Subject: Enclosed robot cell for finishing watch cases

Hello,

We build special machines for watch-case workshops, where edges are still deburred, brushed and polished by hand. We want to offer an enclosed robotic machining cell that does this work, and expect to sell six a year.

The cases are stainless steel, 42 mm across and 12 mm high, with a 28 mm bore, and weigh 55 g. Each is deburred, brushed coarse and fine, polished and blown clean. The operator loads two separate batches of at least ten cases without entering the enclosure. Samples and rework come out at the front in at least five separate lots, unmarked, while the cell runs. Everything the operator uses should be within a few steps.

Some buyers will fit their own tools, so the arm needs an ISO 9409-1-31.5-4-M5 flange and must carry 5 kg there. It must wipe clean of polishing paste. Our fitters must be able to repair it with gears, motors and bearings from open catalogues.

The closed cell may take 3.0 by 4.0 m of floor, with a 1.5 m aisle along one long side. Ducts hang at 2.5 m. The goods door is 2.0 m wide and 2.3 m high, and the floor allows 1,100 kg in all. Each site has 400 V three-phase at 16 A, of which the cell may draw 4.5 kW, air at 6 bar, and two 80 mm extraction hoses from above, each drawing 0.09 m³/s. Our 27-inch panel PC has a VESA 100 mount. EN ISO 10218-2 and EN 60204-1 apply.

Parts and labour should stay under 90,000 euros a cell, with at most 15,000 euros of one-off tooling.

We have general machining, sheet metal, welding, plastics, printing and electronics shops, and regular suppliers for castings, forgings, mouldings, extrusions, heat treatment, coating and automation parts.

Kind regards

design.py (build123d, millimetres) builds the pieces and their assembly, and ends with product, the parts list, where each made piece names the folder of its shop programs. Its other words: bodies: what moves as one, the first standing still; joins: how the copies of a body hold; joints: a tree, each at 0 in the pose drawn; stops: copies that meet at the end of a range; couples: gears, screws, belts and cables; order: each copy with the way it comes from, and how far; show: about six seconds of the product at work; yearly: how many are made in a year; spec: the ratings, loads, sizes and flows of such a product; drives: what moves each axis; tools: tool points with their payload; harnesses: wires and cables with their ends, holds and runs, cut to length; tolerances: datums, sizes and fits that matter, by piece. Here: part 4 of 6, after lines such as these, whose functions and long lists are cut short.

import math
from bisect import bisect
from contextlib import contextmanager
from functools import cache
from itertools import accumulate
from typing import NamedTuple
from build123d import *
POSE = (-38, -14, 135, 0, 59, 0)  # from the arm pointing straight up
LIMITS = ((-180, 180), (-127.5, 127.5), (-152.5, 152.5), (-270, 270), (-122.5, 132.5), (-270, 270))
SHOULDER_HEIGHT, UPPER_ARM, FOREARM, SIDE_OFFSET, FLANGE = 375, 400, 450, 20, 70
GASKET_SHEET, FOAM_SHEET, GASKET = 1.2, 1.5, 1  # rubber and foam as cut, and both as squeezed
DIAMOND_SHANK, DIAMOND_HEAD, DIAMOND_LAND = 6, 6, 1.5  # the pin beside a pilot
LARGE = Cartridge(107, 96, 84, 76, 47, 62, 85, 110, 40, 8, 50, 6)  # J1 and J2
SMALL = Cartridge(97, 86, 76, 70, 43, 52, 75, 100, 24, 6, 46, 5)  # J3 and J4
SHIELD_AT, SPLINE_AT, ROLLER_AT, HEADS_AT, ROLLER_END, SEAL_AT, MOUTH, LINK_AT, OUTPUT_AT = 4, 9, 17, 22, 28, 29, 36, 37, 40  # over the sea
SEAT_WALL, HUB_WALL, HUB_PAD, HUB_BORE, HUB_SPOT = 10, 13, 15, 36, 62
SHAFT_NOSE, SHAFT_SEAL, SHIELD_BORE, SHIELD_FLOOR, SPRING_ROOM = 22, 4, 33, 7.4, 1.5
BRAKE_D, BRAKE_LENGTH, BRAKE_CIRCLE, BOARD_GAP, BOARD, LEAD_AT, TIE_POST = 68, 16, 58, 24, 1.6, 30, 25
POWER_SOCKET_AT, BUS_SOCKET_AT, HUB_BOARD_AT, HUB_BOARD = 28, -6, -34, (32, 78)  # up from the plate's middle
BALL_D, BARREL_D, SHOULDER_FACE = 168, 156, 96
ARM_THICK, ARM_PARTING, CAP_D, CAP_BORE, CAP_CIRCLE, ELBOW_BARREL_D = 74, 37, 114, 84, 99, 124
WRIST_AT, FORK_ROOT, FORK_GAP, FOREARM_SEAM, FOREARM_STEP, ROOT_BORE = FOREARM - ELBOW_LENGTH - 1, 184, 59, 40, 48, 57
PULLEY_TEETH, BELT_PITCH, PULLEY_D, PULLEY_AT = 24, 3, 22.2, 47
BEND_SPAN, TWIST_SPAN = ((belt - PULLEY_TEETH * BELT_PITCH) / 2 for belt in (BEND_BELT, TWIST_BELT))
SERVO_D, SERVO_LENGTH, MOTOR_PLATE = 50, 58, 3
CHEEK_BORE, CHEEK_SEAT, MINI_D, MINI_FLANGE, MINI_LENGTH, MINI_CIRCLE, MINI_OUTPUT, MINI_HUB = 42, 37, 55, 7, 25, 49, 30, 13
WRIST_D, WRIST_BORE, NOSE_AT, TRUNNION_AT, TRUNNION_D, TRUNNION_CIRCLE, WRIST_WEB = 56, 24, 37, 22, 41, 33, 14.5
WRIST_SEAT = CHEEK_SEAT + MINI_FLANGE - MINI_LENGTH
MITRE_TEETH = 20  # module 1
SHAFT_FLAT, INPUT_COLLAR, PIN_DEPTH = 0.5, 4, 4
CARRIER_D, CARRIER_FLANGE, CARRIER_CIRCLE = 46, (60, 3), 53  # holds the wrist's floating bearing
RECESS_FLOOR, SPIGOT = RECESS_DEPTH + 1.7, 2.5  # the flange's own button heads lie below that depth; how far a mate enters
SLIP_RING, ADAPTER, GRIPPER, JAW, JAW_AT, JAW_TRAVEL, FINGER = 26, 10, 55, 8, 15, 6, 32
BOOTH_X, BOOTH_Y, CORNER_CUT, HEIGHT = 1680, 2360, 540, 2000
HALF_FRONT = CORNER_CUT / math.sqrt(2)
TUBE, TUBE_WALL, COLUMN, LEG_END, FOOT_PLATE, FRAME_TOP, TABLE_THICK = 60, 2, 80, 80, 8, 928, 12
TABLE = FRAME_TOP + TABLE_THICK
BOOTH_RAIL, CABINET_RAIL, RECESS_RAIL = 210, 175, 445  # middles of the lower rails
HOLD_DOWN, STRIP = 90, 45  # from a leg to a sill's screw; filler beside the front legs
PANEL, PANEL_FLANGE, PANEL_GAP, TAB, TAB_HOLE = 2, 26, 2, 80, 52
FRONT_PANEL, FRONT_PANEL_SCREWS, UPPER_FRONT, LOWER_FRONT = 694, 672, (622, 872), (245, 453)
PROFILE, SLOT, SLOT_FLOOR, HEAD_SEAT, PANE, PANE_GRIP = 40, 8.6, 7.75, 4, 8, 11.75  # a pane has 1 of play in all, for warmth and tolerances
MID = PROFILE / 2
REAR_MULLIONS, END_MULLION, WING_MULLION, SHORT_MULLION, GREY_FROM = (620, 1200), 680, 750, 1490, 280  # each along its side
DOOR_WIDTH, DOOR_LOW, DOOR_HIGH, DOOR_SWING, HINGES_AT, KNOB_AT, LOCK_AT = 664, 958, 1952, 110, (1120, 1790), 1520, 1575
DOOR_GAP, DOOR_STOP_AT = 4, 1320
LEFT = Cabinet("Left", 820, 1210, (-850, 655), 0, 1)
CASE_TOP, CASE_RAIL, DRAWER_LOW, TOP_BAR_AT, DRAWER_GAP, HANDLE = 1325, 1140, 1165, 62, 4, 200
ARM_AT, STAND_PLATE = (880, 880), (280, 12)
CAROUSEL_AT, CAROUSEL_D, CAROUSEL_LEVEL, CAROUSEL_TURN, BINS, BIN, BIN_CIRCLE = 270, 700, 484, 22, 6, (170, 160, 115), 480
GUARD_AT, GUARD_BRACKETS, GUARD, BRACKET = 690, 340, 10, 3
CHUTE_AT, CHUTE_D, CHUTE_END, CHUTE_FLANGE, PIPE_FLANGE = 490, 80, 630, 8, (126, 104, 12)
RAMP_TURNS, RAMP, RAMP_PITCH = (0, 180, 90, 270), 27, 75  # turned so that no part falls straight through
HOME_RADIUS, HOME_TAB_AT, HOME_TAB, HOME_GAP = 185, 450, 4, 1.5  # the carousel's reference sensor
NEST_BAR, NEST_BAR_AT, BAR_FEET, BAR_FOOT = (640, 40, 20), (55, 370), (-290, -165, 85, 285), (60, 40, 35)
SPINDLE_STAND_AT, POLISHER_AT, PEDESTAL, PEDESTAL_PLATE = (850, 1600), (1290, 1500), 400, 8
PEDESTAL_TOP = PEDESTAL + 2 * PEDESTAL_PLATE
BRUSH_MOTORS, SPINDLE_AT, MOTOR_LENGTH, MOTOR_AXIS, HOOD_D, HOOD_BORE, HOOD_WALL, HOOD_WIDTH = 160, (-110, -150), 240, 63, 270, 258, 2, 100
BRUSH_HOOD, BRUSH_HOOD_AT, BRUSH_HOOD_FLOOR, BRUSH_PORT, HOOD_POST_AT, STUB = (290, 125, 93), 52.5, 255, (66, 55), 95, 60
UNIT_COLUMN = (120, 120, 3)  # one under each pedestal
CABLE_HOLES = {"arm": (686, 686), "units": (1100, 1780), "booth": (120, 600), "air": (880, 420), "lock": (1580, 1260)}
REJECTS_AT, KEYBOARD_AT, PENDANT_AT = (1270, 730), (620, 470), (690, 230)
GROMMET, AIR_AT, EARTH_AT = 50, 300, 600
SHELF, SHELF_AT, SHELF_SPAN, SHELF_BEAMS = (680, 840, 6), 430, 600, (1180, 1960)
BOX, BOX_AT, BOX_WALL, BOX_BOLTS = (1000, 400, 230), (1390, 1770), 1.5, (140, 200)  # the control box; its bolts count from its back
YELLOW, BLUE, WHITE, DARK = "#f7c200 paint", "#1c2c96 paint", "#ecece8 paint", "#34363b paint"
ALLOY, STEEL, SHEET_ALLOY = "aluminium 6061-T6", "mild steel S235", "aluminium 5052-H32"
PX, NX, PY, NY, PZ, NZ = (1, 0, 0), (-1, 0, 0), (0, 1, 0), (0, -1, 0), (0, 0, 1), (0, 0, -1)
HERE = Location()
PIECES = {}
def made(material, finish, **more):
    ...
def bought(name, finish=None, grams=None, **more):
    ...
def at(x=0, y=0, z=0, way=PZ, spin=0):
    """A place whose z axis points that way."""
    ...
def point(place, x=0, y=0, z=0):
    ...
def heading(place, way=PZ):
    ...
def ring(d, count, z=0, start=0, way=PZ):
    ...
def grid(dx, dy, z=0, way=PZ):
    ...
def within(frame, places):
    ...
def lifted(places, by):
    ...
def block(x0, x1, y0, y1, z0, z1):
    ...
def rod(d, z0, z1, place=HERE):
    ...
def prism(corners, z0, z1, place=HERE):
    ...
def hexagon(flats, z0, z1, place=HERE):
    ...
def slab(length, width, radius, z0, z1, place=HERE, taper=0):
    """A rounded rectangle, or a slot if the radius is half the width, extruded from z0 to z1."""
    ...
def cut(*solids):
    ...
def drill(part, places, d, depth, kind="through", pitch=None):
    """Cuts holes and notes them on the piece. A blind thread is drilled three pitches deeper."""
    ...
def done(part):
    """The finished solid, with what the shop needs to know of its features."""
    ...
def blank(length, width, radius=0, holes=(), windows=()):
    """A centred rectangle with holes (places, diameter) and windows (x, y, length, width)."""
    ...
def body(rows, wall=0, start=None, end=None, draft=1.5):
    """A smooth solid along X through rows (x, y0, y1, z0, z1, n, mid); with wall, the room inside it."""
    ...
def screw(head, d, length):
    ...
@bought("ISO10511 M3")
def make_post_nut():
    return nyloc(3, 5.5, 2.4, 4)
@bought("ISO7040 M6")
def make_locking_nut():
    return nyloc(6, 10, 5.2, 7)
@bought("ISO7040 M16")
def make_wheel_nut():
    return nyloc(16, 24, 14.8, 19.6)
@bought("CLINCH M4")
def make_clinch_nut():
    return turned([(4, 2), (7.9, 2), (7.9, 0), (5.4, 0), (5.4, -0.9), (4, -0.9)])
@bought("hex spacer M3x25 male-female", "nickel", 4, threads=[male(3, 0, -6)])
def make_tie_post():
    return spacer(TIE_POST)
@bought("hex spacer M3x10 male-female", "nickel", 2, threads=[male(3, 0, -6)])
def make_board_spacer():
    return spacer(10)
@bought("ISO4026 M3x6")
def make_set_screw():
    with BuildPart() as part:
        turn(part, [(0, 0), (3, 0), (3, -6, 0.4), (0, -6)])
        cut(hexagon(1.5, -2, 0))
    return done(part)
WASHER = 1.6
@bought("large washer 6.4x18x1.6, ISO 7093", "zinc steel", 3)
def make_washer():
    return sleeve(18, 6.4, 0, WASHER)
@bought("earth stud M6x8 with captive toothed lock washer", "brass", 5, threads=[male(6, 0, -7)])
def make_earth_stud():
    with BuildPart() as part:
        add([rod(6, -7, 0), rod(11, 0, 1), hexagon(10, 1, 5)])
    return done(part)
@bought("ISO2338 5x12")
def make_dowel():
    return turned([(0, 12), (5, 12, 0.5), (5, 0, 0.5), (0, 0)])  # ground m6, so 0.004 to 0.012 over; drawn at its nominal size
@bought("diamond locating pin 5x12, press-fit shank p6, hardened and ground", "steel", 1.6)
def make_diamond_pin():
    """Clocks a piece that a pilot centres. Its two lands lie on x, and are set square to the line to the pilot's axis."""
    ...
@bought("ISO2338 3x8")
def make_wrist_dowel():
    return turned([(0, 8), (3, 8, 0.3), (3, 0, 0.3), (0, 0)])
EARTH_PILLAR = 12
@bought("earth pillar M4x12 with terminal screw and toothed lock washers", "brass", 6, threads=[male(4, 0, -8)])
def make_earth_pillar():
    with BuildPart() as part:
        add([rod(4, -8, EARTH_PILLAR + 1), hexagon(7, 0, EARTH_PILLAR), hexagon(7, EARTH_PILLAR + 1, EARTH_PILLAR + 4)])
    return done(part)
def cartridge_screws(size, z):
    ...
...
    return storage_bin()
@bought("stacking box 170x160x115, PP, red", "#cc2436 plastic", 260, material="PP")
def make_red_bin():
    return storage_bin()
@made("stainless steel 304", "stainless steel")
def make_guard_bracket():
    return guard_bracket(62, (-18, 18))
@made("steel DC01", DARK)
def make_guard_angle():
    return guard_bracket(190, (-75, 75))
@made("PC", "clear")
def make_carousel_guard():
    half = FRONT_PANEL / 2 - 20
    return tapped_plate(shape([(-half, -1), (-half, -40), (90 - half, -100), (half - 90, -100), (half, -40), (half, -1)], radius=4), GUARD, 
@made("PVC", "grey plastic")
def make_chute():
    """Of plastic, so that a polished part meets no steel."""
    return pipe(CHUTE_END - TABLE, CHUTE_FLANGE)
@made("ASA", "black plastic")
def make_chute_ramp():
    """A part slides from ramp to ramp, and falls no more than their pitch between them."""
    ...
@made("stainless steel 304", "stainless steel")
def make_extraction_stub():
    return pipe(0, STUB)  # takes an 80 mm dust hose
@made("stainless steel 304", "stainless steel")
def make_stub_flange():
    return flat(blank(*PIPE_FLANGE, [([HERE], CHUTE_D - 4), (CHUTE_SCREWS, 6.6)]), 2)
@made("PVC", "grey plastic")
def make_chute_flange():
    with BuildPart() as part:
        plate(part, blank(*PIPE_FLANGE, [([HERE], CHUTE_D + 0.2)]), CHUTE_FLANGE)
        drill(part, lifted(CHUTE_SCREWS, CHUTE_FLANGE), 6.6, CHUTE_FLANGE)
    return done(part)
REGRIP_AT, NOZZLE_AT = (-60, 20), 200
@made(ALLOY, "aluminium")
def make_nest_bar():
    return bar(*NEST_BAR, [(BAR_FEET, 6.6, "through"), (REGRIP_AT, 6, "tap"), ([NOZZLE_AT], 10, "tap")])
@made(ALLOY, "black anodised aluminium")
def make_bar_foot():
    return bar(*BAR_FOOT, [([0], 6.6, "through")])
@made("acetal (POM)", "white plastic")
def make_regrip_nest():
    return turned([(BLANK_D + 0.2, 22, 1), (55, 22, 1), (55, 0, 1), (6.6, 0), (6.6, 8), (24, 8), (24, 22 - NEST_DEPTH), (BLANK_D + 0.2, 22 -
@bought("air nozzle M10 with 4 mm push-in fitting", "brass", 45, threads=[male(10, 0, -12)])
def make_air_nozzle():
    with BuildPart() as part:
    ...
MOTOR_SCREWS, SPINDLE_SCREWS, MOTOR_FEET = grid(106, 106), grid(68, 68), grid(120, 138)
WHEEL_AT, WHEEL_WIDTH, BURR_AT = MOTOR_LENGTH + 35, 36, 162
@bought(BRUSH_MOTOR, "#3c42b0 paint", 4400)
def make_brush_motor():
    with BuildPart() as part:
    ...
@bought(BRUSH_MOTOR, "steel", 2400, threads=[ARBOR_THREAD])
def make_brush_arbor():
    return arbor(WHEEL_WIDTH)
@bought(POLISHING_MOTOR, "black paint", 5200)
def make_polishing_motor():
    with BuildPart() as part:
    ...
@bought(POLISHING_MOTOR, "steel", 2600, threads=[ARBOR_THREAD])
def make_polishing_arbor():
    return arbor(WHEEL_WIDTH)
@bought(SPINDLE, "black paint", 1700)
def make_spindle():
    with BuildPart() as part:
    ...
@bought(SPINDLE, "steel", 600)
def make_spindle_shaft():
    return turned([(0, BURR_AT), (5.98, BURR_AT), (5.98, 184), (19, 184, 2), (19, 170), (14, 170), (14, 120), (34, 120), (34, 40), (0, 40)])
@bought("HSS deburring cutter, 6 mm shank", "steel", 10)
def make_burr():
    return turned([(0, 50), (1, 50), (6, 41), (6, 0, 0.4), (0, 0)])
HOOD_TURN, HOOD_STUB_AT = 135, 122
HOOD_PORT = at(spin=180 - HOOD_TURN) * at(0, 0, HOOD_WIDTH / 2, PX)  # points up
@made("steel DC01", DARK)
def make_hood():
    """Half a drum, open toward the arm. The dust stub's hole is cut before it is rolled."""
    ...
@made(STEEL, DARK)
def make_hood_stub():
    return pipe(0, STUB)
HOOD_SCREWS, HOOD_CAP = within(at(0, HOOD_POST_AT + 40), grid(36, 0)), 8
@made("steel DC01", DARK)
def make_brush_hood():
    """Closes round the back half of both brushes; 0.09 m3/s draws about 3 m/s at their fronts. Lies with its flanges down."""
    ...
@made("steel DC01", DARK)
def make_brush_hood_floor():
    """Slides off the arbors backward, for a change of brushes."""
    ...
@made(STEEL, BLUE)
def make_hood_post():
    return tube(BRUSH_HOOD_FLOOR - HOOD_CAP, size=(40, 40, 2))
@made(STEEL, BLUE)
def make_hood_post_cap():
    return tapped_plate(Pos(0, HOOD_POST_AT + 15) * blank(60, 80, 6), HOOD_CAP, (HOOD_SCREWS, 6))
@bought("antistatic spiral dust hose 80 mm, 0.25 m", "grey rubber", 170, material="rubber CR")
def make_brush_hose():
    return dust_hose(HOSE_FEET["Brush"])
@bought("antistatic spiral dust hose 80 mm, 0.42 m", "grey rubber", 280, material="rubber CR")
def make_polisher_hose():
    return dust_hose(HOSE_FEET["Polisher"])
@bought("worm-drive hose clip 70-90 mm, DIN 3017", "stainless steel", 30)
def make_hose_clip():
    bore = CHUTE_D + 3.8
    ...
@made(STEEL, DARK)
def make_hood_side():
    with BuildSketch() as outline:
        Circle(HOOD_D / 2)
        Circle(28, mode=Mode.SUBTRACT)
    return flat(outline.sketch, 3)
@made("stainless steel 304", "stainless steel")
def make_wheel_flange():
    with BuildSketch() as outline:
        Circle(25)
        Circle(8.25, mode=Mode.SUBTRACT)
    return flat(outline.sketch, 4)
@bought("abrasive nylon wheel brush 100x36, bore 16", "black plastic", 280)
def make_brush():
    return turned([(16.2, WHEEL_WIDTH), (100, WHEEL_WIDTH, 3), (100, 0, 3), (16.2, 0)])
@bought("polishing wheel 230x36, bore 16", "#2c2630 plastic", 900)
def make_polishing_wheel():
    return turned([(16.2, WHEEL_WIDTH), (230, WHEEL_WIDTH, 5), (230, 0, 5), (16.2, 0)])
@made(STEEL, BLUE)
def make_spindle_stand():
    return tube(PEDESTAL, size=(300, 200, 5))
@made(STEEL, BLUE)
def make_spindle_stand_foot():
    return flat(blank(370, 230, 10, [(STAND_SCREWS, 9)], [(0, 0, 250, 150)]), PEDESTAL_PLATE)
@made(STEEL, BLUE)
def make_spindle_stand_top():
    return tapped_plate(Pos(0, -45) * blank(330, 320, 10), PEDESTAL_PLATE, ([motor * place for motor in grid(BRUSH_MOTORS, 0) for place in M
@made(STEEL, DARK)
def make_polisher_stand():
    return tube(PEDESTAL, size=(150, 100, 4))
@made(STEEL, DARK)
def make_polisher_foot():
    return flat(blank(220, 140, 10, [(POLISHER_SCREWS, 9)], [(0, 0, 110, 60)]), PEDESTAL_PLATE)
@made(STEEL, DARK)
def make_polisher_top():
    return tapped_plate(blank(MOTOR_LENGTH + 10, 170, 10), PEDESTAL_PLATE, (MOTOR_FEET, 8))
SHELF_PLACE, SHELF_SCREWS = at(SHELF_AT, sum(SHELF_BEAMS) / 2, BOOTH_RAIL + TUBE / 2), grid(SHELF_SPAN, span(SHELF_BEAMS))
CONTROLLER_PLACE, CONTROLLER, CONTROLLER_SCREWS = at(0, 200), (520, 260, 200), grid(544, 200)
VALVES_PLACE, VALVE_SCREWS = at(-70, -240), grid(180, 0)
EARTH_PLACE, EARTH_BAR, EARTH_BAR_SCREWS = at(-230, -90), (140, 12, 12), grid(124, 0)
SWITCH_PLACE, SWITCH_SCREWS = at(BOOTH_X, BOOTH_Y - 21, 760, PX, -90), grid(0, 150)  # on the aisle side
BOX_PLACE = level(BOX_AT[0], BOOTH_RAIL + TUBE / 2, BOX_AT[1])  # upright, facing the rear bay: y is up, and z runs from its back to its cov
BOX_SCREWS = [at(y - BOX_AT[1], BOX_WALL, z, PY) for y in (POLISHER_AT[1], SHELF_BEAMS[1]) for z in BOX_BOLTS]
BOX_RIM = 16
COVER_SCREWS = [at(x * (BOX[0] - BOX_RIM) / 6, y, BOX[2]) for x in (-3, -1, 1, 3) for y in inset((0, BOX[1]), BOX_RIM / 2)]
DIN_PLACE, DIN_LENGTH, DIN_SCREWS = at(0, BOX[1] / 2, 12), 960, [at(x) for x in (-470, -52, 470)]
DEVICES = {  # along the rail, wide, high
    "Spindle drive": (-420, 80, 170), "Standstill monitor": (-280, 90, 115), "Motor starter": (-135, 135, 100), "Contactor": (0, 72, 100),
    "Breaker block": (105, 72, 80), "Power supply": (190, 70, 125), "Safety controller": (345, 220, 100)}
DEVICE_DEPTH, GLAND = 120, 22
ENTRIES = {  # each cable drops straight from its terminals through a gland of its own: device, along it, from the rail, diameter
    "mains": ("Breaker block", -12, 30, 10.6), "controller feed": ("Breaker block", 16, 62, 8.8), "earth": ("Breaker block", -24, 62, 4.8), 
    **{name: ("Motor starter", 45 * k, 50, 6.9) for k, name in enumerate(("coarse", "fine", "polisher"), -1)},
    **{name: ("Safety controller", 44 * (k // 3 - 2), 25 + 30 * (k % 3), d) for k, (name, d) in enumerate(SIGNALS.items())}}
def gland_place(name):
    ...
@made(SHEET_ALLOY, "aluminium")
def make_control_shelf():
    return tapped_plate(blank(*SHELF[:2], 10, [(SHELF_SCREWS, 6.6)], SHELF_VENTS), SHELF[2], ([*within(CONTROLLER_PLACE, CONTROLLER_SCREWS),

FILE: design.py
@bought("earth bar, 8 screw terminals", "brass", 150)
def make_earth_bar():
    with BuildPart() as part:
        add(slab(*EARTH_BAR[:2], 1, 0, EARTH_BAR[2]))
        drill(part, lifted(EARTH_BAR_SCREWS, EARTH_BAR[2]), 6.6, EARTH_BAR[2])
    return done(part)


@bought("sheet steel control box 1000x400x230, IP54, with mounting strip and cable glands", "#d0d0cc paint", 14000)
def make_control_box():
    """Its walls give off the 90 W of its devices at 12 K over the room."""
    (x, y, z), wall = (BOX[0] / 2, *BOX[1:]), BOX_WALL
    with BuildPart() as part:
        add(block(-x, x, 0, y, 0, z))
        cut(block(wall - x, x - wall, wall, y - wall, wall, z - 8), block(BOX_RIM - x, x - BOX_RIM, BOX_RIM, y - BOX_RIM, wall, z))
        add(slab(DIN_LENGTH, 40, 2, -DIN_PLACE.position.Z, 0, DIN_PLACE))
        for name, (*_, d) in ENTRIES.items():
            flats, place = 19 if d < 8 else 24, gland_place(name)
            add([hexagon(flats, -wall - 4, 5, place), rod(flats - 2, 5, GLAND, place)])
            cut(rod(d, -wall - 4, GLAND, place))
        drill(part, BOX_SCREWS, 6.6, wall)
        drill(part, within(DIN_PLACE, DIN_SCREWS), 6, 9, "tap")
        drill(part, COVER_SCREWS, 5, 8, "tap")
    return done(part)


@bought("screwed cover 1000x400 for control box, with foamed-in gasket and earthing claws", "#d0d0cc paint", 4800)
def make_box_cover():
    with BuildPart() as part:
        add(slab(*BOX[:2], 4, BOX[2], BOX[2] + BOX_WALL, at(0, BOX[1] / 2)))
        drill(part, lifted(COVER_SCREWS, BOX_WALL), 5.5, BOX_WALL)
    return done(part)


def top_hat(length, play=0):
    half = [(13.5 + play, -play), (13.5 + play, 6.5 - play), (17.5 + play, 6.5 - play), (17.5 + play, 7.5), (12.5, 7.5), (12.5, 1)][:4 if play else 6]
    return prism(half + [(-u, v) for u, v in half[::-1]], -length / 2, length / 2, level(0, 0, 0))


@bought("DIN rail 35x7.5", "zinc steel", 250)
def make_device_rail():
    with BuildPart() as part:
        add(top_hat(DIN_LENGTH))
        drill(part, lifted(DIN_SCREWS, 1), 6.6, 1)
    return done(part)


def device(name):
    _, wide, high = DEVICES[name]
    with BuildPart() as part:
        add(slab(wide, DEVICE_DEPTH, 3, 3, high))
        cut(top_hat(wide, 0.01))
        cut(*(block(x - 1.5, x + 1.5, -8, 8, high - 2, high) for x in range(12 - wide // 2, wide // 2 - 10, 12)))
    return done(part)


@bought("robot controller, 6 servo axes, 400 V 2.5 kVA, IP54, with safe torque off, safe brake control and safe zones", "#b9bbc0 paint", 30000)
def make_robot_controller():
    with BuildPart() as part:
        add([slab(*CONTROLLER[:2], 4, 0, CONTROLLER[2]), slab(CONTROLLER[0] + 48, CONTROLLER[1] - 20, 4, 0, 3)])
        cut(*(block(-240, -60, -CONTROLLER[1] / 2, 3 - CONTROLLER[1] / 2, z, z + 6) for z in range(40, 170, 16)))
        drill(part, lifted(CONTROLLER_SCREWS, 3), 6.6, 3)
    return done(part)


@bought("valve terminal with shut-off valve and regulator, 4 stations, 24 V 4 W, 6 bar, G1/4", "#c8c8c4 plastic", 1100)
def make_valve_terminal():
    with BuildPart() as part:
        add([slab(200, 70, 4, 0, 8), slab(160, 90, 4, 0, 70)])
        cut(*(block(x - 0.5, x + 0.5, -50, 50, 40, 70) for x in (-60, -20, 20, 60)))
        drill(part, lifted(VALVE_SCREWS, 8), 6.6, 8)
    return done(part)


@made(STEEL, WHITE)
def make_switch_plate():
    return tapped_plate(blank(30, 180, 3), 6, (SWITCH_SCREWS, 5))


@bought("lockable main switch in an enclosure, 4 poles, 400 V 20 A", "#d0d0cc plastic", 620)
def make_main_switch():
    with BuildPart() as part:
        add([slab(78, 130, 6, 0, 70), slab(40, 166, 4, 0, 5), rod(56, 70, 76), slab(14, 62, 5, 76, 98)])
        drill(part, lifted(SWITCH_SCREWS, 5), 5.5, 5)
    return done(part)


@bought("block of circuit breakers 10 A, 10 A and 6 A with supply and earth terminals, 400 V, DIN rail clip", "#d0d0cc plastic", 720)
def make_breaker_block():
    return device("Breaker block")


@bought("power supply 230 V to 24 V 10 A, DIN rail clip", "#9a9da4 paint", 900)
def make_power_supply():
    return device("Power supply")


@bought("safety PLC with fused 24 V outputs and Ethernet, DIN rail clip", "#e0c020 plastic", 1200)
def make_safety_controller():
    return device("Safety controller")


@bought("safety contactor pair, 400 V 25 A, 24 V coils, DIN rail clip", "dark grey plastic", 760)
def make_contactor():
    return device("Contactor")


@bought("frequency inverter, 0 to 400 Hz, 400 V 1.1 kW, screw terminals, DIN rail clip", "dark grey plastic", 1400)
def make_spindle_drive():
    return device("Spindle drive")


@bought("three direct-on-line motor starters with overload trips on a comb busbar, 400 V 1.6 A each, DIN rail clip", "#d0d0cc plastic", 1500)
def make_motor_starter():
    return device("Motor starter")


@bought("four sensorless standstill monitors for motors to 690 V, two safety contacts each, 24 V 8 W, DIN rail clip", "#e0c020 plastic", 900)
def make_standstill_monitor():
    return device("Standstill monitor")


# ---------------------------------------------------------------- places, bodies and order of assembly
PLACES, BODIES, JOINS, JOINTS, COUPLES, DRIVES, STOPS, HARNESSES = {}, {"frame": []}, [], [], [], [], [], []
ORDER, EARTHS = [], {}
BENCH = [ORDER]


class Mount(NamedTuple):
    """A frame of reference on a body."""
    body: str
    frame: Location

    def __mul__(self, place):
        return Mount(self.body, self.frame * place)

    def of(self, body):
        return Mount(body, self.frame)

    def copy(self, piece, place=HERE):
        PLACES.setdefault(piece, []).append(self.frame * place)
        name = f"{piece}-{len(PLACES[piece])}"
        BODIES.setdefault(self.body, []).append(name)
        return name

    def step(self, names, way=PZ, travel=60, **more):
        """way: a direction, or a list of straight moves from the place outward."""
        moves = {"path": [heading(self.frame, move) for move in way]} if isinstance(way, list) else {"from": heading(self.frame, way), "travel": travel}
        BENCH[-1].append({"put": names, **moves, **more})
        return names

    def put(self, piece, place=HERE, way=PZ, travel=60):
        """One copy, which comes from that way in this frame."""
        return self.step([self.copy(piece, place)], way, travel)[0]

    def each(self, piece, places, travel=60, path=None):
        """A copy at each place, which comes along its own z axis, or along a path."""
        steps = {}
        for place in places:
            steps.setdefault(tuple(heading(place)), []).append(self.copy(piece, place))
        return [name for way, names in steps.items() for name in self.step(names, path or way, travel)]

    def screws(self, head, d, length, places, travel=0, path=None):
        return self.each(screw(head, d, length), places, travel or length + 20, path)

    def screws_on_washers(self, head, length, places):
        self.each("Washer", places)
        return self.screws(head, 6, length, lifted(places, WASHER))

    @contextmanager
    def group(self, name, way=PZ, travel=150):
        """What is built aside and then put in as one."""
        BENCH.append([])
        yield
        steps = BENCH.pop()
        BENCH[-1].append({"group": name, "steps": steps})
        self.step(["@" + name], way, travel)

    def joint(self, name, kind, moves, axis=PZ, **more):
        JOINTS.append({"name": name, "type": kind, "on": self.body, "moves": moves, "at": point(self.frame), "axis": heading(self.frame, axis), **more})
        return self.of(moves)


def join(how, one, *others):
    JOINS.extend([one, other, how] for other in others)


def drive(joint, by, rated, peak, speed, **more):
    DRIVES.append({"joint": joint, "by": list(by), "rated": rated, "peak": peak, "speed": speed, **more})


def earth(name, face):
    """A stud of its own on a bare spot, with room for a ring terminal under it."""
    EARTHS[name] = face, face.put("Earth stud", at(z=1), travel=30)

def copies(name, piece):
    """The piece at each of its places. A bought piece's tapped holes go on its list of threads."""
    if "bought" in PIECES[name]:
        for hole in piece.notes["holes"]:
            if hole.kind == "tap":
                PIECES[name].setdefault("threads", []).append({"male": False, "d": hole.d, "pitch": hole.pitch, "from": point(hole.place), "to": point(hole.place, z=-hole.depth)})
    return [place * piece for place in PLACES[name]]


def fit_bearing(kind, shaft, housing, way=PZ):
    return shaft.step([shaft.copy(kind + " inner"), housing.copy(kind + " outer")], way)


def fit_cartridge(name, size, seat, link, ratio, rating, turned_to, sense=1, carried=False):
    """Builds a joint drive aside, screws it into its seat and seals it. Gives the copies that the harness meets.
    carried: the seat moves, and the output stands on the link before."""
    kind, number = "Large" if size is LARGE else "Small", int(name[1]) - 1
    axis = (0, 0, sense)
    still, moving = (link, seat.body) if carried else (seat.body, link)
    (seat.of(still) * at(z=HEADS_AT)).joint(name, "hinge", moving, axis, range=[limit - POSE[number] for limit in LIMITS[number]])
    rotor, output = seat.joint(name + " rotor", "hinge", name + " rotor", axis), seat.of(link) * turned_to
    back = seat * at(z=size.back, way=NZ)
    with seat.group(name + " cartridge"):
        housing = seat.put(kind + " motor housing")
        winding = seat.put(kind + " stator", travel=90)
        seat.put("Preload spring", at(z=size.back + 3 - SPRING_ROOM), travel=90)  # the rear bearing floats on it
        with seat.group(name + " shaft", travel=90):
            shaft, magnet = rotor.put(kind + " rotor shaft"), rotor.put(kind + " magnet ring")
            rear = fit_bearing("Rotor bearing", rotor * at(z=size.back + 3), seat * at(z=size.back + 3), NZ)
            front = fit_bearing("Rotor bearing", rotor * at(z=-3), seat * at(z=-3))
        shield = seat.put(kind + " end shield")
        join("press", shield, seat.put("Shield seal"))
        with seat.group(name + " reducer", travel=150):
            hub, cup, *_, wave = seat.step([*(output.copy(f"{kind} {piece}") for piece in ("output ring", "flexspline", "nose seal")), seat.copy(kind + " circular spline"), seat.copy(kind + " roller ring"), rotor.copy(kind + " wave generator")])
            liner = output.put(kind + " cable tube", travel=130)  # tube and pin are pressed in over a hollow anvil, so that the rollers take no load
            join("press", output.put("Diamond pin", hub_dowel(size, OUTPUT_AT - DIAMOND_SHANK)), hub)
        brake, disc = back.step([back.copy("Brake"), back.of(rotor.body).copy("Brake disc")])
        back.screws("Cap", 3, 25, lifted(BRAKE_SCREWS, BRAKE_LENGTH))
        scale_ring = back.of(rotor.body).put("Encoder ring")
        board = back.put("Encoder board", at(z=BOARD_GAP))
        first, middle, last = lifted(BOARD_SCREWS, BOARD_GAP + BOARD)
        back.screws("Cap", 3, 6, [first, last])
        post = back.put("Tie post", middle)
        join("glue", liner, back.of(link).put("Output scale"))
        join("press", liner, hub, back.of(link).put("Cable mouth"))
    seat.screws("Cap", 5, 30, cartridge_screws(size, HEADS_AT))
    seal = seat.put(kind + " seal")
    join("glue", housing, winding)
    join("glue", shaft, magnet, disc, scale_ring)  # retaining compound
    join("press", shaft, rear[0], front[0], wave)  # the wave generator is pressed on first and the rest of its unit set over it; one step here
    join("glue", shield, front[1])  # retaining compound: this bearing locates the rotor
    COUPLES.append({"follows": name + " rotor", "drive": name, "ratio": -ratio, "between": [wave, cup], "unit": True})
    drive(name, (winding, magnet), *rating, brake=True)
    return {"size": size, "back": back, "stator": winding, "brake": brake, "board": board, "post": post, "seal": seal}


def fit_link(piece, size, link, hub, mouth=None):
    """Sets a casting on a cartridge's output and screws it from inside. Gives its tie post."""
    face = link * hub
    face.step([link.copy(piece)])
    return screw_hub(size, face, mouth)


def screw_hub(size, face, mouth=None):
    """mouth: how far along the axis lies the bore through which the screws come, if they can't come straight."""
    for piece, place in [*((screw("Cap", size.bolt, 20), place) for place in hub_screws(size, HUB_WALL)), ("Tie post", hub_post(size, HUB_WALL))]:
        inward = (-0.4 * place.position.X, -0.4 * place.position.Y, 0)
        name = face.put(piece, place, [(0, 0, 35), inward, (0, 0, mouth)] if mouth else PZ, 100)
    return face, name


def earth_link(name, face):
    """A casting's own earth pillar: neither a greased bearing nor a glued stator bonds it."""
    EARTHS[name] = face * at(z=EARTH_PILLAR), face.put("Earth pillar", travel=100)


def fit_set_screw(mount, place):
    mount.each("Set screw", lifted([place], -SHAFT_FLAT), 12)


def fit_pulley(mount):
    pulley = mount.put("Pulley")
    fit_set_screw(mount, PULLEY_SCREW)
    return pulley


def fit_wrist_motor(name, side):
    shaft = side.joint(name + " rotor", "hinge", name + " rotor")
    with side.group(name + " motor", travel=90):
        case, spindle = side.step([side.copy("Wrist motor"), shaft.copy("Wrist motor shaft")])
        side.put("Motor plate")
        side.screws("Button", 3, 8, lifted(SERVO_SCREWS, MOTOR_PLATE))
        pulley = fit_pulley(shaft * at(z=PULLEY_AT - FOREARM_SEAM))
    side.screws("Button", 4, 10, lifted(PLATE_SCREWS, MOTOR_PLATE))
    return {"side": side, "case": case, "spindle": spindle, "pulley": pulley}


def fit_wrist(forearm):
    bend = fit_wrist_motor("J5", forearm * BEND_SIDE * at(WRIST_AT - BEND_SPAN))
    twist = fit_wrist_motor("J6", forearm * TWIST_SIDE * at(WRIST_AT - TWIST_SPAN))
    fork = forearm * at(WRIST_AT)
    wrist = fork.joint("J5", "hinge", "wrist", PY, range=[limit - POSE[4] for limit in LIMITS[4]]) * Rot(0, POSE[4], 0)
    nose = wrist * NOSE
    hand = nose.joint("J6", "hinge", "hand", range=[limit - POSE[5] for limit in LIMITS[5]]) * Rot(0, 0, POSE[5])
    fast = nose.joint("J6 input", "hinge", "J6 input") * at(spin=180 / MITRE_TEETH)
    with fork.group("wrist housing", PX, 90):
        join("press", wrist.put("Wrist housing"), *(wrist * at(way=PY)).each("Wrist dowel", lifted(BEND_PINS, WRIST_SEAT - PIN_DEPTH)))

    cheek = fork * at(0, CHEEK_SEAT + MINI_FLANGE, 0, NY)
    outer = (fork * at(0, PULLEY_AT, 0, PY)).joint("J5 input", "hinge", "J5 input")
    output = wrist * at(0, CHEEK_SEAT + MINI_FLANGE, 0, NY)
    unit = cheek.step([cheek.of(outer.body).copy("Bend input"), output.copy("Wrist output"), cheek.copy("Wrist reducer")], NZ)
    cheek.screws("Cap", 3, 12, mini_screws(0, NZ))
    (wrist * at(0, WRIST_WEB, 0, NY)).each(screw("Cap", 3, 10), ring(MINI_HUB, 6), 80)
    COUPLES.append({"follows": "J5 input", "drive": "J5", "ratio": -100, "between": unit[:2], "unit": True})

    with nose.group("J6 reducer", travel=50):
        unit = nose.step([fast.copy("Twist input"), hand.copy("Wrist output"), nose.copy("Wrist reducer")])
        fast.put("Mitre spacer", way=NZ)
        driven = fast.put("Mitre gear", at(z=-NOSE_AT), NZ)
        fit_set_screw(fast * at(z=-NOSE_AT), GEAR_SCREW)
    nose.put("Nose ring", at(z=MINI_FLANGE))
    nose.screws("Cap", 3, 25, mini_screws(MINI_FLANGE + NOSE_RING))
    COUPLES.append({"follows": "J6 input", "drive": "J6", "ratio": -30, "between": unit[:2], "unit": True})

    stub = wrist * TRUNNION_SEAT
    cross = stub.joint("cross shaft", "hinge", "cross shaft")
    with stub.group("trunnion", travel=60):
        trunnion = stub.put("Trunnion")
        with stub.group("cross shaft", NZ, 60):  # the bearings are pressed on by their inner rings, then slid into the trunnion
            shaft = cross.put("Cross shaft")
            far = fit_bearing("Cross bearing", cross * at(z=13), stub * at(z=13), NZ)
            stub.put("Bearing spacer", at(z=5), NZ)
            near = fit_bearing("Cross bearing", cross, stub, NZ)
        apex = cross * at(z=-TRUNNION_AT)
        driver = apex.put("Mitre gear", way=NZ)
        fit_set_screw(apex, GEAR_SCREW)
    stub.screws("Cap", 3, 8, lifted(TRUNNION_SCREWS, 3))
    with (side := fork * TWIST_SIDE).group("wrist bearing", travel=60):
        carrier = side.put("Bearing carrier")
        support = fit_bearing("Wrist bearing", stub * at(z=9), stub.of(forearm.body) * at(z=9), NZ)
    side.screws("Button", 3, 8, lifted(BEARING_SCREWS, CARRIER_FLANGE[1]))
    join("glue", trunnion, far[1], near[1])  # retaining compound
    join("press", shaft, far[0], near[0])
    join("press", carrier, support[1])
    COUPLES.append({"follows": "cross shaft", "drive": "J6 input", "ratio": -1, "between": [driver, driven]})

    for name, motor, band, side, wheel, follows in (("J5", bend, "Bend belt", BEND_SIDE, outer, "J5 input"), ("J6", twist, "Twist belt", TWIST_SIDE, cross * at(z=PULLEY_AT - TRUNNION_AT), "cross shaft")):
        pulley = fit_pulley(wheel)
        band = fork.copy(band, side * at(z=PULLEY_AT - FOREARM_SEAM + 1.5))
        BENCH[-1].append({"put": [band], "in_place": "wound"})  # an endless belt, laid on while the motor is slid inward in its slots
        COUPLES.append({"follows": name + " rotor", "drive": follows, "between": [motor["pulley"], pulley], "belt": band})
    # The twist belt passes J5, so its motor also makes up J5's angle; a couple follows one joint only
    drive("J5", (bend["case"], bend["spindle"]), 7.7, 19, 360, brake=True)  # the reducer's mean and peak limits at 100:1
    drive("J6", (twist["case"], twist["spindle"]), 4, 9, 1200, brake=True, **{"with": "J5"})
    return bend, twist, wrist, hand * at(z=FLANGE - NOSE_AT)


def fit_tool(wrist, hand):
    with hand.group("tool flange", travel=60):
        tool_flange = hand.put("Tool flange")
        join("press", tool_flange, hand.put("Diamond pin", TOOL_DOWEL * at(z=-DIAMOND_SHANK, spin=90)), hand.put("Wrist dowel", TWIST_PINS[0] * at(z=-FLANGE_THICK - PIN_DEPTH), NZ))
    hand.screws("Button", 3, 8, ring(MINI_HUB, 6, -RECESS_FLOOR))
    hand.step([hand.copy("Slip ring rotor"), wrist.copy("Slip ring stator", at(FLANGE, way=PX))])
    with hand.group("adapter", travel=60):
        join("press", hand.put("Gripper adapter", at(z=SLIP_RING)), hand.put("Diamond pin", TOOL_DOWEL * at(0, 0, SLIP_RING + DIAMOND_SHANK, NZ, 90), NZ))
    hand.screws("Cap", 5, 35, lifted(TOOL_SCREWS, SLIP_RING + ADAPTER - 7))
    wrist.put("Torque stay", at(z=WRIST_D / 2))
    wrist.screws("Button", 3, 8, lifted(STAY_SCREWS[:2], WRIST_D / 2 + 2))
    wrist.screws("Button", 3, 5, lifted(STAY_SCREWS[2:], WRIST_D / 2 + 2))
    foot = hand * at(z=SLIP_RING + ADAPTER)
    jaws = [(foot * at(z=GRIPPER, spin=spin)).joint(name, "slide", name, NX, range=[0, JAW_TRAVEL]) * at(JAW_AT) for name, spin in (("jaw", 0), ("second jaw", 180))]
    gear = (foot * at(z=GRIPPER)).joint("gripper pinion", "hinge", "gripper pinion")
    case, pinion, *slides = foot.step([foot.copy("Gripper"), gear.copy("Gripper pinion"), *(jaw.copy("Gripper jaw") for jaw in jaws)])
    foot.screws("Cap", 4, 12, lifted(GRIPPER_SCREWS, 5))
    for jaw in jaws:
        join("press", jaw.put("Finger", at(z=JAW)), *jaw.each("Peg sleeve", lifted(PEGS, JAW)))
        jaw.screws("Cap", 3, 10, lifted(FINGER_SCREWS, JAW + FINGER_FOOT[2]))
    feed = math.pi * PINION_D / 360
    COUPLES.append({"follows": "gripper pinion", "drive": "jaw", "ratio": 1 / feed, "between": [pinion, slides[0]], "unit": True})
    COUPLES.append({"follows": "second jaw", "drive": "gripper pinion", "ratio": feed, "between": [slides[1], pinion], "unit": True})
    drive("jaw", (case, slides[0]), 180, 200, 20)


def fit_arm(base):
    """The arm from its foot outward. Its screws and set screws go in with threadlocker, which also seals those in through holes.
    A drive's rated torque is its motor's times the ratio and 0.72; peak torque and speed are the reducer's limits."""
    base.put("Base")
    earth("arm", base * BASE_EARTH)
    j1 = fit_cartridge("J1", LARGE, base * BASE_SEAT, "shoulder", 80, (109, 178, 420), at(spin=POSE[0]))
    shoulder = base.of("shoulder") * at(z=SHOULDER_HEIGHT, spin=POSE[0])
    j1["hub"] = fit_link("Shoulder", LARGE, shoulder, SHOULDER_HUB, 220)
    earth_link("shoulder", shoulder * SHOULDER_EARTH * at(z=HUB_PAD))

    j2 = fit_cartridge("J2", LARGE, shoulder * SHOULDER_SEAT * at(spin=90), "upper arm", 100, (136, 204, 335), at(spin=-POSE[1]), -1)
    lean = shoulder.of("upper arm") * Rot(0, POSE[1] - 90, 0)
    upper = lean * at(0, MOUTH - LINK_AT - SHOULDER_FACE, 0, NY)
    j2["hub"] = fit_link("Upper arm", LARGE, upper, ARM_HUBS[0])
    earth_link("upper arm", upper * hub_earth(HUB_WALL))

    elbow = lean.of("elbow") * at(UPPER_ARM, -SIDE_OFFSET) * Rot(0, POSE[2], 0)
    with upper.group("elbow", NZ):
        elbow.put("Elbow")
        earth_link("elbow", elbow * ELBOW_SIDE * ELBOW_EARTH)
        j3 = fit_cartridge("J3", SMALL, elbow * ELBOW_SEATS[0] * at(spin=180), "upper arm", 100, (64, 107, 390), at(spin=POSE[2] - 180), -1, carried=True)
    j3["hub"] = screw_hub(SMALL, upper * ARM_HUBS[1])

    j4 = fit_cartridge("J4", SMALL, elbow * ELBOW_SEATS[1] * at(spin=180), "forearm", 50, (32, 73, 780), at(spin=POSE[3] + 90))
    forearm = elbow.of("forearm") * at(FOREARM - WRIST_AT) * Rot(POSE[3], 0, 0)
    j4["hub"] = fit_link("Forearm", SMALL, forearm, FOREARM_HUB)
    join("press", forearm.put("Root plug", at(FORK_ROOT, way=PX), PX, 150), "Forearm-1")
    for casting, joint in (("Base-1", j1), ("Shoulder-1", j2), ("Elbow-1", j3), ("Elbow-1", j4)):
        join("press", casting, joint["seal"])
    bend, twist, wrist, hand = fit_wrist(forearm)
    fit_tool(wrist, hand)

    base.put("Plate gasket", PORT, NX)
    port = base * PORT * at(z=GASKET)
    with port.group("connector plate"):
        port.put("Connector plate")
        port.put("Power socket", at(POWER_SOCKET_AT, 0, 6))
        port.screws("Cap", 4, 10, lifted(POWER_SCREWS, 10))
        port.put("Bus socket", at(BUS_SOCKET_AT, 0, 6))
        inner = port * at(HUB_BOARD_AT, way=NZ)
        inner.each("Board spacer", HUB_SCREWS)
        inner.put("Hub board", at(z=10))
        inner.screws("Cap", 3, 6, lifted(HUB_SCREWS, 10 + BOARD))
    port.screws("Button", 4, 14, lifted(PORT_SCREWS, 6))

    def close(face, gasket, cover, screws, seat, length):
        face.put(gasket)
        face.put(cover, at(z=GASKET))
        face.screws("Cap", 4, length, lifted(screws, GASKET + seat))

    close(shoulder * DOME, "Dome gasket", "Shoulder dome", DOME_SCREWS, 4, 12)
    for hub in ARM_HUBS:
        close(upper * hub * at(z=ARM_THICK), "Cap gasket", "Arm cap", CAP_SCREWS, 2, 10)
    close(elbow * ELBOW_SIDE, "Elbow gasket", "Elbow cover", ELBOW_SCREWS, 4, 12)
    close(forearm * BEND_SIDE, "Forearm gasket", "Bend cover", FOREARM_SCREWS, 4, 12)
    (forearm * TWIST_SIDE).put("Forearm gasket")
    cover = forearm * TWIST_SIDE * at(z=GASKET)
    with cover.group("twist cover"):
        cover.put("Twist cover")
        cover.put("Tool socket", TOOL_SOCKET)
        cover.each("Socket nut", [TOOL_SOCKET * at(z=-SOCKET_BOSS, way=NZ)])
    cover.screws("Cap", 4, 12, lifted(FOREARM_SCREWS, 4))
    wire_arm(port, (j1, j2, j3, j4), forearm, (bend, twist), cover, wrist, hand)
    return port, hand


CELL = Mount("frame", PLAN)
FACE = CELL * FRONT
TOP_RAIL = FRAME_TOP - TUBE / 2


def fit_leg(mount, x, y, piece="Leg", foot="Foot plate"):
    place = mount * at(x, y)
    leg = place.put(piece, at(z=LEG_END + FOOT_PLATE))
    join("weld", leg, place.put(foot, at(z=LEG_END), NZ))
    FEET.append(place)
    return leg


FEET, RIVETS, PANELS, WING_PANELS, LUGS = [], [], [], [], {}


def fit_bay(side, bay, piece, lower_rail, legs, panel, batch=PANELS):
    """Two rails between two legs, and the tabs for the bay's panel."""
    for z in (lower_rail, TOP_RAIL):
        member = side.put(piece, level(bay[0], z, TUBE / 2), NY, 100)
        join("weld", member, *legs)
        if z == TOP_RAIL or panel:
            RIVETS.append((member, side, "Rivet nut" if z == TOP_RAIL else "Rivet stud", [at(x, MID, z + TUBE / 2) for x in hold_downs(bay)]))
    if panel:
        top = FRAME_TOP - TUBE
        for x, spin in zip(bay, (0, 90)):
            join("weld", member, side.put("Panel tab", at(x, PANEL_DEPTH + PANEL, top, PY, spin), NY))
        batch.append((side * at(sum(bay) / 2, PANEL_DEPTH, top - panel_height(lower_rail) / 2, PY, 180), panel, span(bay), panel_height(lower_rail)))


def weld_booth_frame():
    """MAG welded."""
    walls, half = [CELL * side for side in BOOTH_SIDES], TUBE / 2
    left, right = (fit_leg(FACE, side * (HALF_FRONT - half), half, piece) for side, piece in ((-1, "Left front leg"), (1, "Right front leg")))
    front = [FACE.put("Front rail", level(TUBE - HALF_FRONT, z, half), NY, 100) for z in (BOOTH_RAIL, RECESS_RAIL, TOP_RAIL)]
    for member in front:
        join("weld", member, left, right)
    bays = [(wall, bay) for wall, row in zip(walls, BOOTH_BAYS) for bay in row]
    legs = [right, *(fit_leg(wall, bay[0] - half, half) for wall, bay in bays[1:]), left]
    kinds = [("Right wing rail", "Right wing panel"), *[("Long rail", "Long booth panel")] * 2, *[("Short rail", "Short booth panel")] * 2, ("Long rail", "Long booth panel"), ("Left wing rail", "Left wing panel")]
    for k, ((wall, bay), (piece, panel)) in enumerate(zip(bays, kinds)):
        fit_bay(wall, bay, piece, BOOTH_RAIL, legs[k:k + 2], panel, PANELS if 0 < k < 5 else WING_PANELS)
    for wall, x, piece in ((walls[0], CORNER_CUT + STRIP - 17, "Right wing rail"), (walls[3], WING_END - STRIP + 17, "Left wing rail")):
        join("weld", wall.put("Corner strip", at(x, 2.5 + PANEL_DEPTH, (BOOTH_RAIL + TOP_RAIL) / 2), NY), piece + "-1", piece + "-2")
    upper = CELL.put("Cross beam", level(TUBE, TOP_RAIL, BOOTH_Y / 2), PY, 100)
    join("weld", upper, legs[2], legs[6])
    RIVETS.append((upper, CELL, "Rivet nut", lifted(SEAM_SCREWS, FRAME_TOP)))
    near, far = CELL.put("Shelf beam", level(TUBE, BOOTH_RAIL, SHELF_BEAMS[0]), PY, 100), CELL.put("Box beam", level(TUBE, BOOTH_RAIL, SHELF_BEAMS[1]), PZ, 100)
    join("weld", near, legs[2], legs[6])
    join("weld", far, "Long rail-3", "Long rail-5")
    RIVETS.extend((member, CELL * SHELF_PLACE, "Rivet nut", SHELF_SCREWS[k::2]) for k, member in enumerate((near, far)))
    props, ties, wall = {}, {}, UNIT_COLUMN[0] / 2
    for name, place, spin, member in (("Spindle", SPINDLE_STAND_AT, 90, far), ("Polisher", POLISHER_AT, 0, "Long rail-3")):
        ties[name] = CELL.put(name + " tie", at(*place, spin=spin) * level(wall, BOOTH_RAIL, 0))
        props[name] = fit_leg(CELL, *place, "Unit column", "Unit column foot")
        join("weld", ties[name], member, props[name])
        join("weld", props[name], CELL.put(name + " seat", at(*place, FRAME_TOP - PEDESTAL_PLATE)))
    RIVETS.extend((member, CELL * BOX_PLACE, "Rivet nut", lifted(places, -BOX_WALL)) for member, places in ((ties["Polisher"], BOX_SCREWS[:2]), (far, BOX_SCREWS[2:])))
    join("weld", front[1], FACE.put("Sensor tab", at(0, CAROUSEL_AT - HOME_RADIUS, HOME_TAB_AT), PY))
    for leg, pair in ((left, slice(2)), (right, slice(2, 4))):
        RIVETS.append((leg, FACE, "Rivet nut", [at(0, 0, sum(heights) / 2, NY) * place for heights in (UPPER_FRONT, LOWER_FRONT) for place in front_panel_screws(heights)[pair]]))
    join("weld", legs[3], (CELL * SWITCH_PLACE).put("Switch plate"))
    column = fit_leg(CELL * ARM_FOOT, 0, 0, "Arm column", "Column foot")
    join("weld", CELL.put("Stand plate", at(*ARM_AT, FRAME_TOP - STAND_PLATE[1])), column, upper)
    spine = FACE.put("Carousel beam", at(0, TUBE, BOOTH_RAIL, PY), PZ, 100)
    join("weld", spine, column, front[0], FACE.put("Carousel seat", at(0, CAROUSEL_AT, BOOTH_RAIL + half)))
    lugs = {"mains": (legs[3], at(BOOTH_X, BOOTH_Y - 12, 440, PX, -90)), "feed": (legs[3], at(BOOTH_X, BOOTH_Y - 44, 340, PX, -90)), "air": ("Short rail-3", at(AIR_AT, BOOTH_Y - half, BOOTH_RAIL - half, NZ)),
            "Left": (legs[6], at(TUBE, BOOTH_Y / 2, 660, PX)),
            "power": (column, ARM_FOOT * at(-COLUMN / 2, 0, 600, NX, 90)), "bus": (column, ARM_FOOT * at(0, -COLUMN / 2, 560, NY)), "carousel": (column, ARM_FOOT * at(0, -COLUMN / 2, 310, NY, 90))}
    lugs |= {name: (upper, at(x, BOOTH_Y / 2, FRAME_TOP - TUBE, NZ)) for name, x in (("booth", 220), ("earth", 420), ("nozzle", 1020), ("Right", 1100))}
    lugs |= {name + " low": (far, at(x, SHELF_BEAMS[1], BOOTH_RAIL + half)) for name, x in (("service lock", 940), ("Left", 1020), ("booth", 1100), ("Right", 1180), ("carousel", 1260))}
    lugs |= {name: (far, at(x, SHELF_BEAMS[1], BOOTH_RAIL) * at(*(half * v for v in way), way, 90)) for name, x, way in (("signals", 860, PY), ("controller feed", 1150, NY))}
    lugs |= {name + " column": (props[unit], at(*place) * at(wall * way[0], 0, z, way)) for name, unit, place, way, z in
             (("Left", "Spindle", SPINDLE_STAND_AT, PX, 450), ("booth", "Spindle", SPINDLE_STAND_AT, PX, 600), ("Right", "Polisher", POLISHER_AT, NX, 600), ("carousel", "Polisher", POLISHER_AT, NX, 290), ("service lock", "Polisher", POLISHER_AT, PX, 760))}
    lugs |= {"units": (props["Polisher"], at(*POLISHER_AT) * at(-30, wall, 480, PY)), "earth feed": (ties["Spindle"], at(SPINDLE_STAND_AT[0], 1720, BOOTH_RAIL + half, spin=90))}
    for name, (member, place) in lugs.items():
        weld_lug(name, member, CELL * place)
    return weld_earth_tab(upper, CELL * at(EARTH_AT, BOOTH_Y / 2))


def weld_lug(name, member, mount):
    LUGS[name] = mount, mount.put("Cable lug", at(spin=90) * at(0, LUG[2] / 2, 0, NY))
    join("weld", member, LUGS[name][1])


def weld_earth_tab(member, mount):
    under = mount * at(z=FRAME_TOP - TUBE, way=NZ)
    join("weld", member, under.put("Earth tab"))
    return under * at(z=8)


def cabinet_mount(cabinet):
    return CELL * at(*cabinet.corner, spin=cabinet.spin)


def weld_cabinet_frame(cabinet):
    walls = [cabinet_mount(cabinet) * side for side in sides(cabinet.width, cabinet.depth)]
    legs = [fit_leg(wall, TUBE / 2, TUBE / 2) for wall in walls]
    for k, wall in enumerate(walls):
        if k % 2:
            piece, panel = "Long rail" if cabinet is LEFT else "Short rail", k != 2 - cabinet.inward and cabinet.name + " cabinet side"
        else:
            piece, panel = cabinet.name + " cabinet rail", cabinet.name + " cabinet panel"
        fit_bay(wall, (TUBE, (cabinet.width, cabinet.depth)[k % 2] - TUBE), piece, CABINET_RAIL, (legs[k], legs[(k + 1) % 4]), panel)
        if not panel:
            inner = f"{piece}-{len(PLACES[piece])}"
            tab = weld_earth_tab(inner, wall * at(450, TUBE / 2))
    if cabinet is LEFT:
        weld_lug("riser", inner, cabinet_mount(LEFT) * at(LEFT.width - TUBE / 2, RISER_AT, FRAME_TOP - TUBE, NZ, 90))
    return tab


def finish_frame(name, tab):
    """After coating."""
    while RIVETS:
        member, mount, piece, places = RIVETS.pop()
        for rivet in mount.each(piece, places, 30):
            join("stake" if piece == "Rivet nut" else "press", rivet, member)  # both are upset from outside with a pulling tool
    earth(name, tab)
    while FEET:
        place = FEET.pop()
        with place.group(f"foot {len(PLACES.get('Levelling foot', ())) + 1}", NZ, 70):
            place.put("Levelling foot")
            place.put("Lock nut", at(z=LEG_END - 8), travel=70)


def hang_panels(batch):
    for mount, piece, width, height in batch:
        tilt = {"at": point(mount.frame, 0, PANEL_GAP - height / 2, MID - PANEL_DEPTH), "axis": heading(mount.frame, NX), "angle": 5}
        panel, = mount.step([mount.copy(piece)], [(0, 10, 0), (0, 0, -80)], turn=tilt)
        mount.screws("Button", 8, 10, [place * at(way=NZ) for place in panel_screws(width, height)])
        if "wing" in piece:
            join("press", panel, *mount.each("Panel grommet", [PANEL_PORT * at(way=NZ)]))


SHELF_TOP = CELL * SHELF_PLACE * at(z=SHELF[2])
CONTROL_BOX = CELL * BOX_PLACE


def fit_controls():
    CELL.put("Control shelf", SHELF_PLACE, [(0, 0, 60), (0, 120, 0), (-900, 0, 0)])
    SHELF_TOP.screws("Button", 6, 20, SHELF_SCREWS)
    for piece, place, screws, foot, length in (("Robot controller", CONTROLLER_PLACE, CONTROLLER_SCREWS, 3, 10), ("Valve terminal", VALVES_PLACE, VALVE_SCREWS, 8, 14), ("Earth bar", EARTH_PLACE, EARTH_BAR_SCREWS, EARTH_BAR[2], 20)):
        SHELF_TOP.put(piece, place, [(0, 0, 40), (-800, 0, 0)])
        (SHELF_TOP * place).screws("Button", 6, length, lifted(screws, foot), path=[(0, 0, CONTROLLER[2] + 30), (-800, 0, 0)])
    CONTROL_BOX.put("Control box", way=[(0, 40, 0), (0, 0, 400)])
    CONTROL_BOX.screws("Button", 6, 16, BOX_SCREWS)
    row = CONTROL_BOX * DIN_PLACE
    with row.group("device rail", travel=400):
        carrier = row.put("Device rail")
        for name, (x, wide, _) in DEVICES.items():
            join("clamp", row.put(name, at(x), PX, DIN_LENGTH / 2 - x + wide), carrier)  # each clips on from the front; slid on here
    row.screws("Button", 6, 8, lifted(DIN_SCREWS, 1))
    switch = CELL * SWITCH_PLACE * at(z=6)
    switch.put("Main switch")
    switch.screws("Cap", 5, 10, lifted(SWITCH_SCREWS, 5))


CAROUSEL_FOOT = FACE * at(0, CAROUSEL_AT, CAROUSEL_LEVEL - GEAR_MOTOR_HEIGHT)
HOME_SENSOR = FACE * at(0, CAROUSEL_AT - HOME_RADIUS, CAROUSEL_LEVEL - 6 - HOME_GAP)


def fit_carousel():
    wheel = (FACE * at(0, CAROUSEL_AT, CAROUSEL_LEVEL, spin=CAROUSEL_TURN - 90)).joint("carousel", "hinge", "carousel")
    drive("carousel", wheel.step([CAROUSEL_FOOT.copy("Carousel motor"), wheel.copy("Carousel hub")]), 7, 10, 60)
    CAROUSEL_FOOT.screws("Cap", 8, 18, grid(100, 100, 10))
    way_in = [(0, 0, 20), *(heading(wheel.frame.inverse() * PLAN, move) for move in ((600, 0, 0), (0, -900, 0)))]
    tab = FACE * at(0, CAROUSEL_AT - HOME_RADIUS, HOME_TAB_AT)
    with tab.group("home sensor", travel=50):
        HOME_SENSOR.put("Home sensor")
        tab.put("Socket nut", at(z=HOME_TAB))
    tab.each("Socket nut", [at(way=NZ)])
    with wheel.group("carousel plate", way_in):
        disc = wheel.put("Carousel plate")
        wheel.screws("Cap", 6, 10, [HOME_FLAG * at(way=NZ)])
    wheel.screws("Button", 6, 16, lifted(CAROUSEL_SCREWS, 6))
    for box, mat in zip(wheel.each("Blue bin", lifted(BIN_PLACES, 6), path=way_in), wheel.each("Bin mat", lifted(BIN_PLACES, 6 + BIN_FLOOR), 150)):
        join("rests", box, disc)
        join("press", box, mat)


def close_recess():
    for piece, heights in (("Upper front panel", UPPER_FRONT), ("Lower front panel", LOWER_FRONT)):
        sheet = FACE * at(0, 0, sum(heights) / 2, NY)
        if heights is UPPER_FRONT:
            with sheet.group(piece, travel=60):
                join("press", sheet.put(piece), *sheet.each("Clinch nut", [place * at(way=NZ) for place in GUARD_NUTS]))
        else:
            sheet.put(piece)
        sheet.screws("Button", 6, 16, lifted(front_panel_screws(heights), 3))
    ledge = FACE * at(0, -3, GUARD_AT)
    with ledge.group("guard", NY):
        ledge.put("Carousel guard", at(z=-GUARD))
        for piece, x in (("Guard bracket", -GUARD_BRACKETS / 2), ("Guard bracket", GUARD_BRACKETS / 2), ("Guard angle", 0)):
            ledge.put(piece, at(x, way=NY))
        ledge.screws("Button", 4, 12, [at(x, -20, BRACKET) for x in GUARD_SCREWS])
    ledge.screws("Button", 4, 8, [at(x, -BRACKET, 20, NY) for x in GUARD_SCREWS])


BENCH_TOP = CELL * at(z=TABLE)
REAR_WALL = CELL * BOOTH_SIDES[1]
DOOR_LOCK, SERVICE_LOCK = FACE * at(LOCK_FROM_CORNER - HALF_FRONT, PROFILE, LOCK_AT, PY), REAR_WALL * at(REAR_MULLIONS[1], PROFILE, LOCK_AT, PY)


def fit_jamb(jamb, slot=0):
    """Lock and stop on a post's inner face. slot: how much longer the screws are where they cross the post's slot."""
    jamb.put("Guard lock")
    jamb.screws("Cap", 6, 25 + slot, lifted(LOCK_SCREWS, 15), 70)
    jamb.each("Key release", [at(z=-PROFILE, way=NZ)], 70)
    stop = jamb * at(0, LOCK_AT - DOOR_STOP_AT)
    join("press", *stop.step([stop.copy("Door stop"), stop.copy("Stop buffer")]))
    stop.screws("Cap", 6, 20 + slot, lifted(STOP_SCREWS, STOP_SEAT))


def fit_table():
    with CELL.group("front table"):
        front = CELL.put("Front table", at(z=FRAME_TOP))
        for side, piece in ((-1, "Left door post"), (1, "Right door post")):
            FACE.put(piece, at(side * HALF_FRONT))
        CELL.screws("Button", 6, 30, [place * at(z=FRAME_TOP, way=NZ) for place in POST_SCREWS])
    fit_jamb(DOOR_LOCK)
    FACE.put("Threshold", at(z=TABLE))
    FACE.screws_on_washers("Button", 20, lifted(THRESHOLD_SCREWS, TABLE + THRESHOLD - HEAD_POCKET[1]))
    for name, place in zip(("low", "high"), within(FACE * at(-HALF_FRONT), POST_TIES)):
        LUGS[name] = place, place.put("Tie post")
    rear = CELL.put("Rear table", at(z=FRAME_TOP))
    BENCH_TOP.screws("Button", 6, 25, SEAM_SCREWS)
    for name, place in zip(("front", "rear"), TABLE_EARTHS):
        earth(name, CELL * at(z=FRAME_TOP) * place)
    for key, place in CABLE_HOLES.items():
        join("press", rear if place[1] > BOOTH_Y / 2 else front, BENCH_TOP.put(key.capitalize() + " grommet", at(*place)))
    drop = BENCH_TOP * CHUTE
    with drop.group("chute", travel=TABLE - CHUTE_END + 20):
        join("glue", chute := drop.put("Chute"), drop.put("Chute flange"))  # solvent cement
        for k, spin in enumerate(RAMP_TURNS):
            join("glue", chute, drop.put("Chute ramp", at(z=CHUTE_END - TABLE + k * RAMP_PITCH, spin=spin), travel=TABLE - CHUTE_END + 20))
    drop.screws_on_washers("Button", 20, lifted(CHUTE_SCREWS, CHUTE_FLANGE))


BAR_TOP = BENCH_TOP * FRONT * at(*NEST_BAR_AT, BAR_FOOT[2] + NEST_BAR[2])


def fit_fixtures():
    for x in BAR_FEET:
        BAR_TOP.put("Bar foot", level(x, -NEST_BAR[2] - BAR_FOOT[2] / 2, 0))
    BAR_TOP.put("Nest bar", level(0, -NEST_BAR[2] / 2, 0))
    BAR_TOP.screws("Cap", 6, 65, [at(x) for x in BAR_FEET])
    BAR_TOP.each("Regrip nest", [at(x) for x in REGRIP_AT])
    BAR_TOP.screws_on_washers("Cap", 20, [at(x, 0, 8) for x in REGRIP_AT])
    BAR_TOP.put("Air nozzle", at(NOZZLE_AT))
    join("rests", BENCH_TOP.put("Red bin", at(*REJECTS_AT, 5, spin=-45)), "Front table-1")


def fit_rotary(name, mount, case, shaft, rating, wheel=None, way=PZ):
    rotor = (mount * at(z=100)).joint(name, "hinge", name) * at(z=-100)
    unit = mount.step([mount.copy(case), rotor.copy(shaft)], way, 150)
    drive(name, unit, *rating)
    if wheel:
        rotor.put(wheel, at(z=WHEEL_AT), travel=90)
        rotor.put("Wheel flange", at(z=WHEEL_AT + WHEEL_WIDTH))
        rotor.put("Wheel nut", at(z=WHEEL_AT + WHEEL_WIDTH + 4))


STAND_TOP, POLISHER_TOP = (BENCH_TOP * at(*place, PEDESTAL_TOP) for place in (SPINDLE_STAND_AT, POLISHER_AT))
POLISHER = POLISHER_TOP * at(-MOTOR_LENGTH / 2, 0, MOTOR_AXIS, PX)

def fit_process_units():
    for top, pieces, screws in ((STAND_TOP, ("Spindle stand foot", "Spindle stand", "Spindle stand top"), STAND_SCREWS), (POLISHER_TOP, ("Polisher foot", "Polisher stand", "Polisher top"), POLISHER_SCREWS)):
        floor = top * at(z=-PEDESTAL_TOP)
        with floor.group(pieces[1]):
            foot, column, lid = (floor.put(piece, at(z=z)) for piece, z in zip(pieces, (0, PEDESTAL_PLATE, PEDESTAL_PLATE + PEDESTAL)))
            join("weld", column, foot, lid)
            if top is POLISHER_TOP:
                drum = POLISHER * at(z=HOOD_AT, spin=HOOD_TURN)
                join("weld", drum.put("Hood side", at(z=-3)), lid, hood := drum.put("Hood"))
                join("weld", hood, (drum * HOOD_PORT).put("Hood stub", at(z=HOOD_STUB_AT)))
            else:
                join("weld", top.put("Hood post", at(0, HOOD_POST_AT)), lid, top.put("Hood post cap", at(z=BRUSH_HOOD_FLOOR - HOOD_CAP)))
        floor.screws("Cap", 8, 30, lifted(screws, PEDESTAL_PLATE), path=[(0, 0, 40), (0, -350, 0)])
    for name, place in zip(("coarse brush", "fine brush"), grid(BRUSH_MOTORS, 0)):
        fit_rotary(name, STAND_TOP * place, "Brush motor", "Brush arbor", (1.25, 3, 16800), "Brush")
        (STAND_TOP * place).screws("Cap", 8, 20, lifted(MOTOR_SCREWS, 10), 380)
    with (hood := STAND_TOP * at(z=BRUSH_HOOD_FLOOR)).group("brush hood", PY):
        top = HOOD_WALL + BRUSH_HOOD[2]
        floor = hood.put("Brush hood floor")
        join("weld", hood.put("Brush hood", at(0, BRUSH_HOOD_AT, top, NZ)), floor, hood.put("Hood stub", at(*BRUSH_PORT, top)))
    hood.screws("Button", 6, 10, lifted(HOOD_SCREWS, HOOD_WALL), 200)
    fit_rotary("spindle", STAND_TOP * at(*SPINDLE_AT), "Spindle", "Spindle shaft", (0.3, 0.6, 144000))
    (STAND_TOP * at(*SPINDLE_AT)).screws("Cap", 6, 18, lifted(SPINDLE_SCREWS, 10))
    join("press", "Spindle shaft-1", STAND_TOP.of("spindle").put("Burr", at(*SPINDLE_AT, BURR_AT)))  # gripped by the collet, which is drawn as part of the shaft
    fit_rotary("polisher", POLISHER, "Polishing motor", "Polishing arbor", (1.85, 4.5, 16800), "Polishing wheel", NZ)
    POLISHER_TOP.screws("Cap", 8, 20, lifted(MOTOR_FEET, 12))


def bolt(mount, way, *points):
    """The screws that pass through a profile, whose axis runs through each point, into the channel of the next."""
    mount.screws("Button", 6, 40, lifted([at(*p, way) for p in points], HEAD_SEAT))


def glaze(wall, piece, width, height):
    wall.put(piece, at(sum(width) / 2, MID + PANE / 2, sum(height) / 2, NY), travel=span(height) + 2 * PROFILE if height[1] > CASE_TOP else HEIGHT - height[0])


def fit_clips(wall, holder, piece, spots, spin):
    """Along one edge of a pane; a spin of 0 is the lower one."""
    places = [at(x, MID - PANE / 2, z, NY, spin) for x, z in spots]
    join("snap", holder, *wall.step([wall.copy(piece, place) for place in places], tuple(heading(places[0], PY)), 15))
